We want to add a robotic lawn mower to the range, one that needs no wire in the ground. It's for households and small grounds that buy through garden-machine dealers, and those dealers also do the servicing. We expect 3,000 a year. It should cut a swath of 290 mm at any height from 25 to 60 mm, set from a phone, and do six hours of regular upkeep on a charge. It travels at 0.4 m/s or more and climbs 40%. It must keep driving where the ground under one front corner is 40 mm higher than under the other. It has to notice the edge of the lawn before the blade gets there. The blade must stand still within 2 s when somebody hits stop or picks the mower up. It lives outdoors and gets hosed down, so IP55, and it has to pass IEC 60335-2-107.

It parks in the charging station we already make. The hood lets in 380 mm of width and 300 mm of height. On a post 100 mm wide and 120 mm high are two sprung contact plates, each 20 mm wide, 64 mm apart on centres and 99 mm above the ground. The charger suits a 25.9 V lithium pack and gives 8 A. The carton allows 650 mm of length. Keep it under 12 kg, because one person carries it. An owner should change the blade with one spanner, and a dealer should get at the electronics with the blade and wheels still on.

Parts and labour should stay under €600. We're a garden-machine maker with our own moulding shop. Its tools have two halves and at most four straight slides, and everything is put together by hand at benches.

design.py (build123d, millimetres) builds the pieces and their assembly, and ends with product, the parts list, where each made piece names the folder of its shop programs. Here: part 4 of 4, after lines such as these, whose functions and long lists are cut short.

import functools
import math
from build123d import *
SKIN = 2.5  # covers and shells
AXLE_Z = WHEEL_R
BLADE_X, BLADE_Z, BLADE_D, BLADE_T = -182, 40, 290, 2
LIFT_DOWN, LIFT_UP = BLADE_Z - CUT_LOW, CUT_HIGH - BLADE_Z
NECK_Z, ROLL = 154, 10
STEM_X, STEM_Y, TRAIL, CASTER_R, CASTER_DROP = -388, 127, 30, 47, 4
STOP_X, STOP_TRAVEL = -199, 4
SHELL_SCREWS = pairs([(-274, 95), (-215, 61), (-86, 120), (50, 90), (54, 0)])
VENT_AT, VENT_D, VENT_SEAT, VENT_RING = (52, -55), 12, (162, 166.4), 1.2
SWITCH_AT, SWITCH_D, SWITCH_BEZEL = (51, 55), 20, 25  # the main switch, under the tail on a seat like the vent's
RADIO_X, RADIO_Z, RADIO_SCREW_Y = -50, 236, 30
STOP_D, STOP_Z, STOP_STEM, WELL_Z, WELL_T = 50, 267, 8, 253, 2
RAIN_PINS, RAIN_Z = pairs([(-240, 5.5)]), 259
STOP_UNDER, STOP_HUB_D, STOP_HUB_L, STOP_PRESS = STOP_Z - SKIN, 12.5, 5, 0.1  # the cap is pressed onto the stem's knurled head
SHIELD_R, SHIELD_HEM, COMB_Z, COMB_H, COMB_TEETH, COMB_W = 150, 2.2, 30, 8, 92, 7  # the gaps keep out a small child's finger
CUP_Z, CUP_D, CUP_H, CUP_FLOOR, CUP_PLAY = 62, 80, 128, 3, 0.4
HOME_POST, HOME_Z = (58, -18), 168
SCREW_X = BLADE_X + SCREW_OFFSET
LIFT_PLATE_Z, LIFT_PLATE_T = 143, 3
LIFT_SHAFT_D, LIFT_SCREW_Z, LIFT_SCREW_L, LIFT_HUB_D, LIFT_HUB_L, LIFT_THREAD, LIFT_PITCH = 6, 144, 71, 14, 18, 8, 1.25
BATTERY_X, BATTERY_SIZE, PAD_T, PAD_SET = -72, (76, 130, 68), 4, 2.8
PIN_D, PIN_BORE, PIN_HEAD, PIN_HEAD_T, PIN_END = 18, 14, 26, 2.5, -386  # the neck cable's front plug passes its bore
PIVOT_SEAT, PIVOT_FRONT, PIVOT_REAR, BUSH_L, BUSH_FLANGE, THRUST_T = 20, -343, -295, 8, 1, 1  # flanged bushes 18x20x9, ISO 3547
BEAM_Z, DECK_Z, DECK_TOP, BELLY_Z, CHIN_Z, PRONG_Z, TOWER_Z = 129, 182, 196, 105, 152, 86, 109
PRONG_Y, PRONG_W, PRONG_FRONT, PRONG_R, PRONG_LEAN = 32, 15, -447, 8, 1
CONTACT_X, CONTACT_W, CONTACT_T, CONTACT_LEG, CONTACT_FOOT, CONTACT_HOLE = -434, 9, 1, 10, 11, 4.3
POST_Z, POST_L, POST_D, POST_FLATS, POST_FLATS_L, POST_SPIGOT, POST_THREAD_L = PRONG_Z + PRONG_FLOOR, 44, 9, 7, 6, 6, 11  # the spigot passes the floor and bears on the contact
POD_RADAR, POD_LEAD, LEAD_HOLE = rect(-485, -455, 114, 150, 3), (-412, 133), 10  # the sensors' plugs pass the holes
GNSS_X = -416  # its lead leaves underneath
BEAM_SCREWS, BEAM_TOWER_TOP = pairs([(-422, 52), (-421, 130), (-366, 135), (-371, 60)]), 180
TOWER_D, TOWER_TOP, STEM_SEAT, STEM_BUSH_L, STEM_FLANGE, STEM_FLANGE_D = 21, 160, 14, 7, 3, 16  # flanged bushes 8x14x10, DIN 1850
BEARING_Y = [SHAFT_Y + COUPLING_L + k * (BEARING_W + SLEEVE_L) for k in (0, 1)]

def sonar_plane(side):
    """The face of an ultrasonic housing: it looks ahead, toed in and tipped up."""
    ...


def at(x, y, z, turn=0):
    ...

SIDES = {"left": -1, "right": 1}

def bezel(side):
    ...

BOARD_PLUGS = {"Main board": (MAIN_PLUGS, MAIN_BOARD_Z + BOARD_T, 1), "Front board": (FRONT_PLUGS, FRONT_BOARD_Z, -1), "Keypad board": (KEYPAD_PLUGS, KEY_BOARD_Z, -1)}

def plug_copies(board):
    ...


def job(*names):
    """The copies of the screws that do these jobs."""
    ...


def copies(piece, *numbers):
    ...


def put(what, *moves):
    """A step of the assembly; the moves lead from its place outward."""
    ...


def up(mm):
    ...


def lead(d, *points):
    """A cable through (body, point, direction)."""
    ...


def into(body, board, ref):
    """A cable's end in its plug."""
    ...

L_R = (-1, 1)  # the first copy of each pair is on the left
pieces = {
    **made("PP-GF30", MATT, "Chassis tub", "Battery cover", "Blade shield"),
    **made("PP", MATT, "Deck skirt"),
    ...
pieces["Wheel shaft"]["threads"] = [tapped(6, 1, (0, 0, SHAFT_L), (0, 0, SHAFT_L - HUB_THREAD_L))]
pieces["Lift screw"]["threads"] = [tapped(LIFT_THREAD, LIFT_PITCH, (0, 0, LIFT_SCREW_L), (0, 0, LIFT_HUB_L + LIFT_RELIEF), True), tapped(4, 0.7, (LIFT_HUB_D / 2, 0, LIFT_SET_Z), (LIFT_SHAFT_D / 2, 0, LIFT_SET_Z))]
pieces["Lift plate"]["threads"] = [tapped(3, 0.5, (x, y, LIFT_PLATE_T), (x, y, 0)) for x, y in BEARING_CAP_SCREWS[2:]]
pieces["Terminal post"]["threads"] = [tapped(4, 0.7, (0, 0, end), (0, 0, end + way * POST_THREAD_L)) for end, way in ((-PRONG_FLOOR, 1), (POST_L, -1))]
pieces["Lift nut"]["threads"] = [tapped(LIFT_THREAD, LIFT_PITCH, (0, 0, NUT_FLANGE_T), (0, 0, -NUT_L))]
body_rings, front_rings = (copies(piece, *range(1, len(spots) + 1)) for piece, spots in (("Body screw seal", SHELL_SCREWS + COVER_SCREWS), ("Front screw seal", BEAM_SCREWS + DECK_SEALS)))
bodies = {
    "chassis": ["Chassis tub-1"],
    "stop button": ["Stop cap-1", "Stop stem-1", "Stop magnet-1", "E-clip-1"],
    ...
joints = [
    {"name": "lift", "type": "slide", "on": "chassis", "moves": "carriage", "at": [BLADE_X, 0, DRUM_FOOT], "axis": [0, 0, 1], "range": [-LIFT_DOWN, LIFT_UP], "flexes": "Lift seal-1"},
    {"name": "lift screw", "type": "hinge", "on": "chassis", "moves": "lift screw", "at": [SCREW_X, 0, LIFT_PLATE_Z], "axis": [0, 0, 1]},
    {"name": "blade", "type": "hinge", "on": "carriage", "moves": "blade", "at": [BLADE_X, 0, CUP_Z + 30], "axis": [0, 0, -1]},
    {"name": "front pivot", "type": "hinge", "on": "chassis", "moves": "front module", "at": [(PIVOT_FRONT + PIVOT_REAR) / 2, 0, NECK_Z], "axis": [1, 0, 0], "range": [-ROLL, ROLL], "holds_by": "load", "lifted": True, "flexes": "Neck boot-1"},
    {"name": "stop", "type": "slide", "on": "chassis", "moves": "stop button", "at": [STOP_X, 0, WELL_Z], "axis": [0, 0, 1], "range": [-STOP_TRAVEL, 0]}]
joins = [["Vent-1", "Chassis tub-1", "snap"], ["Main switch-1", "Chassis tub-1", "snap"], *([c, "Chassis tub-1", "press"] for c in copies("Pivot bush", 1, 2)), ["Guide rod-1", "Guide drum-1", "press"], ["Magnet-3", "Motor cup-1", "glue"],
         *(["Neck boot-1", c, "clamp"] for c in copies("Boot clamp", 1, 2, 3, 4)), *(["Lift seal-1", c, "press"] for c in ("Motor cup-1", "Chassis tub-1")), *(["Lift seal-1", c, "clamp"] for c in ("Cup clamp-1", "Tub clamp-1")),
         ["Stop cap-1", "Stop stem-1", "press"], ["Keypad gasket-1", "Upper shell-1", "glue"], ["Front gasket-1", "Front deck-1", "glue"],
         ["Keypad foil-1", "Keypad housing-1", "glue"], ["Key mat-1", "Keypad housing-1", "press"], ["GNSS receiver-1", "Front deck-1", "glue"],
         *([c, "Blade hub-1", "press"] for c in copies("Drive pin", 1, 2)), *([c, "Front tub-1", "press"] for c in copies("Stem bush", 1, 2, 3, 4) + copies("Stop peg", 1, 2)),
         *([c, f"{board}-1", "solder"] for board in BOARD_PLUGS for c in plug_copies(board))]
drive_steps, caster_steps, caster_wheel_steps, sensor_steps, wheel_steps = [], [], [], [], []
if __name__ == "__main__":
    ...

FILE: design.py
    for n, (name, s) in enumerate(SIDES.items(), 1):
        one, two, collars = (lambda piece: f"{piece}-{n}"), (lambda piece: copies(piece, 2 * n - 1, 2 * n)), copies("Collar", *range(4 * n - 3, 4 * n + 1))
        out, rod_copy, facing = (lambda mm: (0, s * mm, 0)), f"{name.title()} caster rod-1", tuple(sonar_plane(s).z_dir * 40)
        bodies[f"{name} wheel"] = [*map(one, ("Wheel gearmotor output", "Wheel shaft", "Cross pin", "Wheel rim", "Inner tread", "Outer tread", "Hub washer", "Hub cap")), *two("Wheel bearing inner"), *two("Shaft sleeve"), *job(f"{name} wheel")]
        bodies[f"{name} caster"] = [rod_copy, one("Magnet"), *collars, *two("Caster bearing inner"), *job(*(f"{name} collar {k}" for k in (1, 2, 3, 4)))]
        bodies[f"{name} caster wheel"] = [one("Caster wheel"), one("Caster cover"), *two("Caster bearing"), *job(f"{name} caster")]
        joints += [{"name": f"{name} wheel", "type": "hinge", "on": "chassis", "moves": f"{name} wheel", "at": [0, s * BEARING_Y[1], AXLE_Z], "axis": [0, -1, 0]},
                   {"name": f"{name} swivel", "type": "turn-slide", "on": "front module", "moves": f"{name} caster", "at": [STEM_X, s * STEM_Y, TOWER_TOP - 20], "axis": [0, 0, 1], "range": [-CASTER_DROP, 0], "lifted": True, "holds_by": "load"},
                   {"name": f"{name} caster wheel", "type": "hinge", "on": f"{name} caster", "moves": f"{name} caster wheel", "at": [STEM_X + TRAIL, s * STEM_Y, CASTER_R], "axis": [0, -1, 0]}]
        joins += [*([c, one("Bearing housing"), "press"] for c in (*two("Wheel bearing"), one("Shaft seal"))), *([c, one("Caster wheel"), "press"] for c in two("Caster bearing")),
                  *([one(ring), one("Wheel rim"), "press"] for ring in ("Inner tread", "Outer tread")), [one("Inner tread"), one("Outer tread"), "glue"], [one("Hub cap"), one("Wheel rim"), "snap"],
                  [one("Cross pin"), one("Wheel shaft"), "press"], [one("Stem cap"), "Front tub-1", "press"], [one("Grommet"), "Front deck-1", "press"], [one("Roll buffer"), one("Stop peg"), "press"], [one("Magnet"), rod_copy, "glue"],
                  [one("Sonar"), one("Sonar housing"), "glue"], [one("Sonar housing"), "Front tub-1", "glue"], [one("Cable bush"), "Pivot pin-1", "press"], [one("Grass radar"), "Front deck-1", "glue"]]
        rings = lambda piece, k: [two(piece)[k], two(f"{piece} inner")[k]]
        drive_steps += [
            {"group": f"{name} housing", "steps": [put(one("Bearing housing")), put(rings("Wheel bearing", 0), out(-30)), put(two("Shaft sleeve")[0], out(30)), put(rings("Wheel bearing", 1), out(20)), put(one("Shaft seal"), out(12))]},
            {"group": f"{name} drive", "steps": [put([one("Wheel gearmotor"), one("Wheel gearmotor output")]), put(one("Wheel shaft"), out(20)), put(one("Cross pin"), (25, 0, 0)),
                                                 put(f"@{name} housing", out(70)), put(two("Shaft sleeve")[1], out(25)), put(one("Motor gasket"), out(-100))]},
            put(f"@{name} drive", out(150)), put(job(f"{name} drive"), out(70))]
        caster_steps += [{"group": f"{name} caster", "steps": [put(rod_copy), put(collars[0], up(80)), put(job(f"{name} collar 1"), (20, 0, 0)), put(one("Magnet"), up(10))]},
                         put(two("Stem bush")[0], up(-30)), put(two("Stem bush")[1], up(45)), put(f"@{name} caster", up(-110)), put(collars[1], up(35)), put(job(f"{name} collar 2"), out(-15), up(35)), put(one("Stem cap"), up(45))]
        caster_wheel_steps += [{"group": f"{name} caster hub", "steps": [put(one("Caster wheel")), put(rings("Caster bearing", 0), out(-20)), put(rings("Caster bearing", 1), out(20))]},
                               put(collars[2], out(40)), put(job(f"{name} collar 3"), (20, 0, 0)), put(f"@{name} caster hub", out(60)), put(collars[3], out(20)),
                               put(job(f"{name} collar 4"), (20, 0, 0), out(20)), put(one("Caster cover"), out(30)), put(job(f"{name} caster"), out(-45))]
        sensor_steps += [{"group": f"{name} sonar", "steps": [put(one("Sonar housing")), put(one("Sonar"), facing)]}, put(f"@{name} sonar", facing), put(job(f"{name} sonar"), facing)]
        wheel_steps += [{"group": f"{name} wheel", "steps": [put(one("Wheel rim")), put(one("Inner tread"), out(-50)), put(one("Outer tread"), out(50))]}, put(f"@{name} wheel", out(80)),
                        put(one("Hub washer"), out(20)), put(job(f"{name} wheel"), out(30)), put(one("Hub cap"), out(20))]

    def board_group(board):
        return {"group": board.lower(), "steps": [put(f"{board}-1"), put(plug_copies(board), up(20 * BOARD_PLUGS[board][2]))]}

    order = [
        put("Chassis tub-1"), put("Pivot bush-1", (-30, 0, 0)), put("Pivot bush-2", (20, 0, 0), up(90)),
        {"group": "vent", "steps": [put("Vent-1"), put("Vent seal-1", up(15))]}, put("@vent", up(-130)),
        {"group": "switch", "steps": [put("Main switch-1"), put("Switch seal-1", up(30))]}, put("@switch", up(-150)), *drive_steps,
        {"group": "front module", "steps": [
            put("Front tub-1"), put(copies("Contact seal", 1, 2), up(110)), put(copies("Terminal post", 1, 2), up(110)), put(copies("Charging contact", 1, 2), up(-30)),
            put(copies("Spring washer", 1, 2), up(-10)), put(job("contacts"), up(-20)),
            *sensor_steps, *caster_steps, put(copies("Stop peg", 1, 2), (50, 0, 0)), put(copies("Roll buffer", 1, 2), (20, 0, 0)), put("Neck boot-1", (50, 0, 0))]},
        put("Pivot pin-1", (100, 0, 0), up(90)), put("Thrust washer-1", (-50, 0, 0)), put("@front module", (-70, 0, 0)), put("Pivot circlip-1", (-8, 0, 0), up(60)),
        put(copies("Ring lug", 1, 2), up(70)), put(job("leads"), up(75)),
        put("Cable bush-1", (-12, 0, 0), up(60)), put("Cable bush-2", (12, 0, 0), up(90)),
        put(copies("Boot clamp", 1, 3), up(60)), put(copies("Boot clamp", 2, 4), up(-80)), put(job("clamps")[::2], up(60)), put(job("clamps")[1::2], up(-80)),
        board_group("Front board"),
        {"group": "front deck", "steps": [
            put("Front deck-1"), put(front_rings[len(BEAM_SCREWS):], up(25)), put(copies("Grommet", 1, 2), up(25)),
            put(copies("Grass radar", 1, 2), up(30)), put(["Left pod lid-1", "Right pod lid-1"], up(30)), put(job("pods"), up(-35)), put("GNSS receiver-1", up(25)), put("Antenna cap-1", up(25)),
            put(job("cap"), up(-30)), put(["Front radar-1", "@front board"], up(-20)), put(job("radar", "front board"), up(-35)), put("Front gasket-1", up(-45))]},
        put(front_rings[:len(BEAM_SCREWS)], up(20)), put("@front deck", up(70)), put(job("beam"), up(-200)), *caster_wheel_steps,
        {"group": "lift spindle", "steps": [put("Lift screw-1"), put(["Lift bearing-1", "Lift bearing inner-1"], up(-12)), put("Lift circlip-1", up(-8))]},
        {"group": "lift drive", "steps": [put(["Lift motor-1", "Lift motor output-1"]), put("Lift plate-1", up(20)), put(job("lift motor"), up(25)), put("@lift spindle", up(20)),
                                          put("Bearing cap-1", up(75)), put(job("bearing cap"), up(85)), put(job("lift screw"), (25, 0, 0))]},
        put("@lift drive", up(110)), put(job("lift plate"), up(100)),
        {"group": "drum", "steps": [put("Guide drum-1"), put("Guide rod-1", up(30)), put("Home sensor-1", up(50)), put(job("home"), up(60))]}, put("@drum", up(130)), put(job("drum"), up(110)),
        put("Motor cup-1", up(180)), put("Magnet-3", up(50)), put("Lift nut-1", up(50)), put(job("nut"), up(50)), put("Motor seal-1", up(180)), put(["Blade motor-1", "Blade rotor-1"], up(190)),
        put(job("blade motor"), up(-80)), {"group": "bellows", "steps": [put("Lift seal-1"), put("Tub clamp-1", up(15)), put("Cup clamp-1", up(-15))]}, put("@bellows", up(-90)),
        put("Battery pad-1", up(110)), put("Battery-1", up(110)),
        put("Battery pad-2", up(40)), put("Battery cover-1", up(100)), put(job("battery"), up(110)),
        board_group("Main board"), put("@main board", up(30)), put(job("main board"), up(35)),
        board_group("Keypad board"), {"group": "stop button", "steps": [put("Stop stem-1"), put("Stop cap-1", up(10))]},
        {"group": "keypad", "steps": [
            put("Keypad housing-1"), put("Keypad foil-1", up(10)), put(copies("Rain seal", 1, 2), up(10)), put(job("rain"), up(20)), put(copies("Rain lug", 1, 2), up(-30)), put(copies("Nut M3", 1, 2), up(-30)), put("Stem seal-1", up(-25)), put("Key mat-1", up(-35)),
            put("@keypad board", up(-25)), put(job("keypad board"), up(-30)), put("Stop spring-1", up(20)), put("@stop button", up(60)), put("Stop magnet-1", up(-35)), put("E-clip-1", (0, 10, 0), up(-30))]},
        {"group": "lid", "steps": [put("Upper shell-1"), put(body_rings[len(SHELL_SCREWS):], up(30)), put("Top cover-1", up(40)), put(job("cover"), up(-60)), put("Keypad gasket-1", up(30)), put("@keypad", up(50)), put(job("keypad"), up(-75)),
                                   put("Radio-1", up(-60)), put(job("radio"), up(-65))]},
        put("Body seal-1", up(50)), put(body_rings[:len(SHELL_SCREWS)], up(20)), put("@lid", up(60)), put(job("shell"), up(-220)),
        put("Deck skirt-1", up(-120)), put(job("skirt"), up(-130)), put("Blade shield-1", up(-100)), put(job("shield"), up(-80)), *wheel_steps,
        {"group": "blade hub", "steps": [put("Blade hub-1"), put(copies("Drive pin", 1, 2), up(-10))]}, put("@blade hub", up(-60)),
        put("Blade-1", up(-50)), put("Clamp washer-1", up(-45)), put("Toothed washer-1", up(-45)), put("Blade bolt-1", up(-60))]

    # Rails: BAT 25.9 V, 15 A, from the pack through J1 and fuse F1. It is charged at 29.4 V, 8 A, from the contacts through the neck's charging pair, J11, F2, a FET switch and an ideal diode.
    #   VM 25.9 V, 15 A, from BAT through a soft-start FET and the 30 A relay K1. One channel of the stop button opens each; a latch keeps K1 open until the start key is pressed.
    #   LOGIC 25.9 V, 1 A, from BAT through F3 and the main switch, J10. From it, step-downs give 12 V, 1 A, for gate drivers and K1,
    #   and 5 V, 1 A, for the front board, sensors, radio and the controllers' 3.3 V.
    # Blade motor (4.6 A, peak 10 A), its Halls and thermistor: MOSFET bridge over a shunt, J3. Wheel motors (1.3 A, limited to 2.5 A) and their Halls: a DRV8313 over a shunt each, J4 left and J5 right.
    #   With K1 at rest, also switched off, the blade brakes into a resistor, and two relays short the wheel motors' windings.
    # Lift motor (0.2 A, limited to 0.29 A) and encoder: DRV8871, J6. Home sensor: J9. Radio: J8. Keys, lamps, rain pins and both stop channels: keypad board, J7.
    # Radars, sonars, GNSS, lift sensors and loop pickups: front board, then CAN through the neck's signal lead, J2. Its plug and the charging pair's lugs pass through the pivot pin.
    # Leads to the lid and to the front deck have a loop, so that they are plugged in with these held open.
    # The leads are tied to the towers and posts that they pass; the ties are not drawn
    C, F = "chassis", "front module"

    def through_neck(aside, rise):
        """The way of one of the neck's three leads, from the main board to the pivot pin's front end."""
        way = [(C, (-104, -99, 197), (-1, -0.1, -0.5)), (C, (-153, -59, 177), (-1, 0.6, -0.1)), (C, (-200, -49, 168), (-1, 0, -0.2)), (C, (-248, -32, 160), (-1, 0.8, -0.1)),
               (C, (PIVOT_REAR + 8, 0, NECK_Z), (-1, 0, 0)), (F, (PIN_END - 3, 0, NECK_Z), (-1, 0, 0))]
        return [(body, (x, y + aside, z + rise), heading) for body, (x, y, z), heading in way]

    def out_of(body, board, ref):
        _, point, heading = into(body, board, ref)
        return body, point, tuple(-v for v in heading)

    cables = [
        lead(6, (C, (BATTERY_X + BATTERY_SIZE[0] / 2, 30, 160), (1, 0, 0)), (C, (0, 51, 162), (0.4, 1, 0.25)), (C, (-25, 103, 192), (-1, -0.2, 0.7)), into(C, "Main board", "J1")),
        *(lead(5, (C, (0, s * 12, AXLE_Z + 16), (0, 0, 1)), (C, (9, s * 40, 146), (0.1, s, 0.3)), (C, (13, s * 67, 156), (0.1, s, 0.7)), (C, (17, s * 91, 187), (0, 0, 1)), into(C, "Main board", ref)) for s, ref in ((-1, "J4"), (1, "J5"))),
        lead(2.5, (C, (SWITCH_AT[0], SWITCH_AT[1] + 3.5, VENT_SEAT[0] + 22), (0, 0, 1)), (C, (46, 74, 206), (-0.6, 0.8, 0.5)), (C, (4, 98, 216), (-1, 0, -0.1)), into(C, "Main board", "J10")),
        lead(7, ("carriage", (BLADE_X - 15, -10, CUP_Z + CUP_FLOOR + 66), (0, 0, 1)), ("carriage", (BLADE_X - 4, 4, 182), (0.3, 0.45, 1)), (C, (-160, 42, 222), (1, 1, -0.1)), (C, (-139, 69, 218), (0.9, 1, -0.1)),
             (C, (-103, 98, 207), (1, 0, -0.15)), into(C, "Main board", "J3")),
        lead(4, (C, (SCREW_X, 58, LIFT_PLATE_Z - 0.5), (0, 0, 1)), (C, (-236, 44, 195), (1, -0.3, 1)), (C, (-182, 48, 205), (1, 0, 0)), into(C, "Main board", "J6")),
        lead(2.5, (C, (BLADE_X + HOME_POST[0] - 4, HOME_POST[1] + 7, HOME_Z + 4), (-1, -0.6, 0.2)), (C, (-138, -22, 188), (0, 0, 1)), into(C, "Main board", "J9")),
        lead(3.5, (C, (RADIO_X + 12, -24, RADIO_Z - 6), (0, -1, 0)), (C, (-28, -78, 232), (0.3, -1, -0.1)), (C, (-14, -112, 208), (0, -0.3, -1)), (C, (-33, -118, 182), (-1, 0, 0)),
             (C, (-48, -98, 198), (0, 1, 0.7)), into(C, "Main board", "J8")),
        lead(4, out_of(C, "Keypad board", "J1"), (C, (-188, -48, 216), (-0.2, -1, -0.5)), (C, (-192, -69, 180), (0, 0, -1)), (C, (-170, -70, 150), (1, 0, 0)), (C, (-146, -68, 184), (0.2, 0.1, 1)), into(C, "Main board", "J7")),
        *(lead(1.2, (C, (x + 6.5, y, RAIN_Z - SKIN - 0.6), (0, 0, -1)), (C, (x + 15, y + 5, 246), (1, 0.5, -0.7)), (C, (-210, 21, 239.5), (1, 0.5, 0)), (C, (-194, 27, 238.5), (1, 0, -0.6)),
               (C, (-186, 27, 232), (1, 0, 0)), into(C, "Keypad board", "J2")) for x, y in RAIN_PINS),
        lead(4, out_of(C, "Main board", "J2"), *through_neck(0, 1.4), (F, (-403, 0, 142), (0, 0, -1)), (F, (-398, 16, 119), (0, 1, 0)), (F, (-398, 33, 140), (0, 0.1, 1)), (F, (-400, 39, 167), (0, 0.2, 1)), into(F, "Front board", "J1")),
        *(lead(2.5, out_of(C, "Main board", "J11"), *through_neck(1.3 * s, -1.7), (F, (-412, s * 16, 154), (-0.6, s, 0)), (F, (CONTACT_X + 7, s * PRONG_Y, POST_Z + POST_L + 0.8), (0, 0, -1))) for s in L_R),
        *(lead(2.5, (F, (-466, s * 126, DECK_Z + SKIN + 9), (0, 0, 1)), (F, (-441, s * 130, 205.5), (1, 0.1 * s, 0)), (F, (-421, s * POD_LEAD[1], 206.2), (1, 0, 0)), (F, (POD_LEAD[0], s * POD_LEAD[1], 197.5), (0, 0, -1)),
               (F, (POD_LEAD[0], s * POD_LEAD[1], 176), (0, 0, -1)), (F, (-409, s * 123, 164), (0.2, -s, 0)), into(F, "Front board", ref)) for s, ref in ((1, "J4"), (-1, "J5"))),
        *(lead(2.5, (F, tuple((bezel(s) * at(0, 0, -9.5)).position), tuple(-sonar_plane(s).z_dir)), (F, (-404, s * 104, 144), (0.6, -s, -0.2)), (F, (-388, s * 80, 140), (1, 0, 0)), (F, (-377, s * 94, 144), (0, s, 0.3)),
               (F, (-392, s * 105, 158), (-0.7, 0, 1)), into(F, "Front board", ref)) for s, ref in ((1, "J6"), (-1, "J7"))),
        lead(2.5, (F, (-433, -10, 165), (1, 0, 0)), into(F, "Front board", "J8")),
        lead(2.5, (F, (GNSS_X, 0, DECK_TOP), (0, 0, -1)), (F, (GNSS_X, 0, 176), (0, 0, -1)), (F, (-407.5, 4, 165), (1, 0.5, 0)), into(F, "Front board", "J9"))]

    product = {
        "name": "Robotic lawn mower", "yearly": 3000, "pieces": pieces, "bodies": bodies, "joins": joins, "joints": joints,
        "stops": [{"joint": "lift", "at": -LIFT_DOWN, "between": ["Motor cup-1", "Guide drum-1"]}, {"joint": "lift", "at": LIFT_UP, "between": ["Blade shield-1", "Chassis tub-1"]},
                  *({"joint": "front pivot", "at": s * ROLL, "between": ["Roll buffer-1", "Chassis tub-1"]} for s in L_R),
                  {"joint": "stop", "at": 0, "between": ["Stop magnet-1", "Keypad board-1"]}, {"joint": "stop", "at": -STOP_TRAVEL, "between": ["Stop cap-1", "Keypad housing-1"]}],
        "couples": [{"follows": "lift screw", "drive": "lift", "ratio": -360 / LIFT_PITCH, "between": ["Lift screw-1", "Lift nut-1"]}],
        "springs": [{"copy": "Stop spring-1", "from": ["chassis", [STOP_X, 0, WELL_Z]], "to": ["stop button", [STOP_X, 0, STOP_UNDER]]}],
        "drives": [*({"joint": f"{name} wheel", "by": [f"Wheel gearmotor-{n}", f"Wheel gearmotor output-{n}"], "rated": 3, "peak": 6, "speed": 330} for n, name in enumerate(SIDES, 1)),
                   {"joint": "blade", "by": ["Blade motor-1", "Blade rotor-1"], "rated": 0.4, "peak": 1, "speed": 14400},
                   # at the carriage, after the friction of its guide
                   {"joint": "lift", "by": ["Lift motor-1", "Lift motor output-1"], "rated": 75, "peak": 120, "speed": 2}],
        "tools": [{"on": "Blade-1", "at": [BLADE_X, 0, BLADE_Z], "payload_kg": 0}],
        "rolls": {"along": [-1, 0, 0], "wheels": [*([f"{name} wheel", f"Outer tread-{n}", f"Inner tread-{n}"] for n, name in enumerate(SIDES, 1)), *([f"{name} caster wheel", f"Caster wheel-{n}"] for n, name in enumerate(SIDES, 1))]},
        "cables": cables, "order": order,
        "show": [{"move": {"lift": LIFT_UP, "blade": 360}, "seconds": 0.9}, {"move": {"lift": -LIFT_DOWN, "blade": 1440}, "seconds": 1.1},
                 {"move": {"roll": 450, "blade": 4320}, "seconds": 2, "steady": True}, {"move": {"stop": -STOP_TRAVEL}, "seconds": 0.3}, {"move": {"stop": 0, "lift": 0}, "seconds": 0.5},
                 {"move": {"front pivot": ROLL}, "seconds": 0.4}, {"move": {"front pivot": -ROLL}, "seconds": 0.6},
                 {"move": {"front pivot": 0, "left swivel.turn": 60, "right swivel.turn": 60}, "seconds": 0.6}],
        "spec": {"size": [602, None, 263], "grams": 10900, "volts": 25.9, "ip": 55, "run_hours": 6,
                 "loads": [{"on": "Blade shield-1", "newtons": 150, "way": [1, 0, 0], "at": [BLADE_X - SHIELD_R, 0, BLADE_Z]}]}}
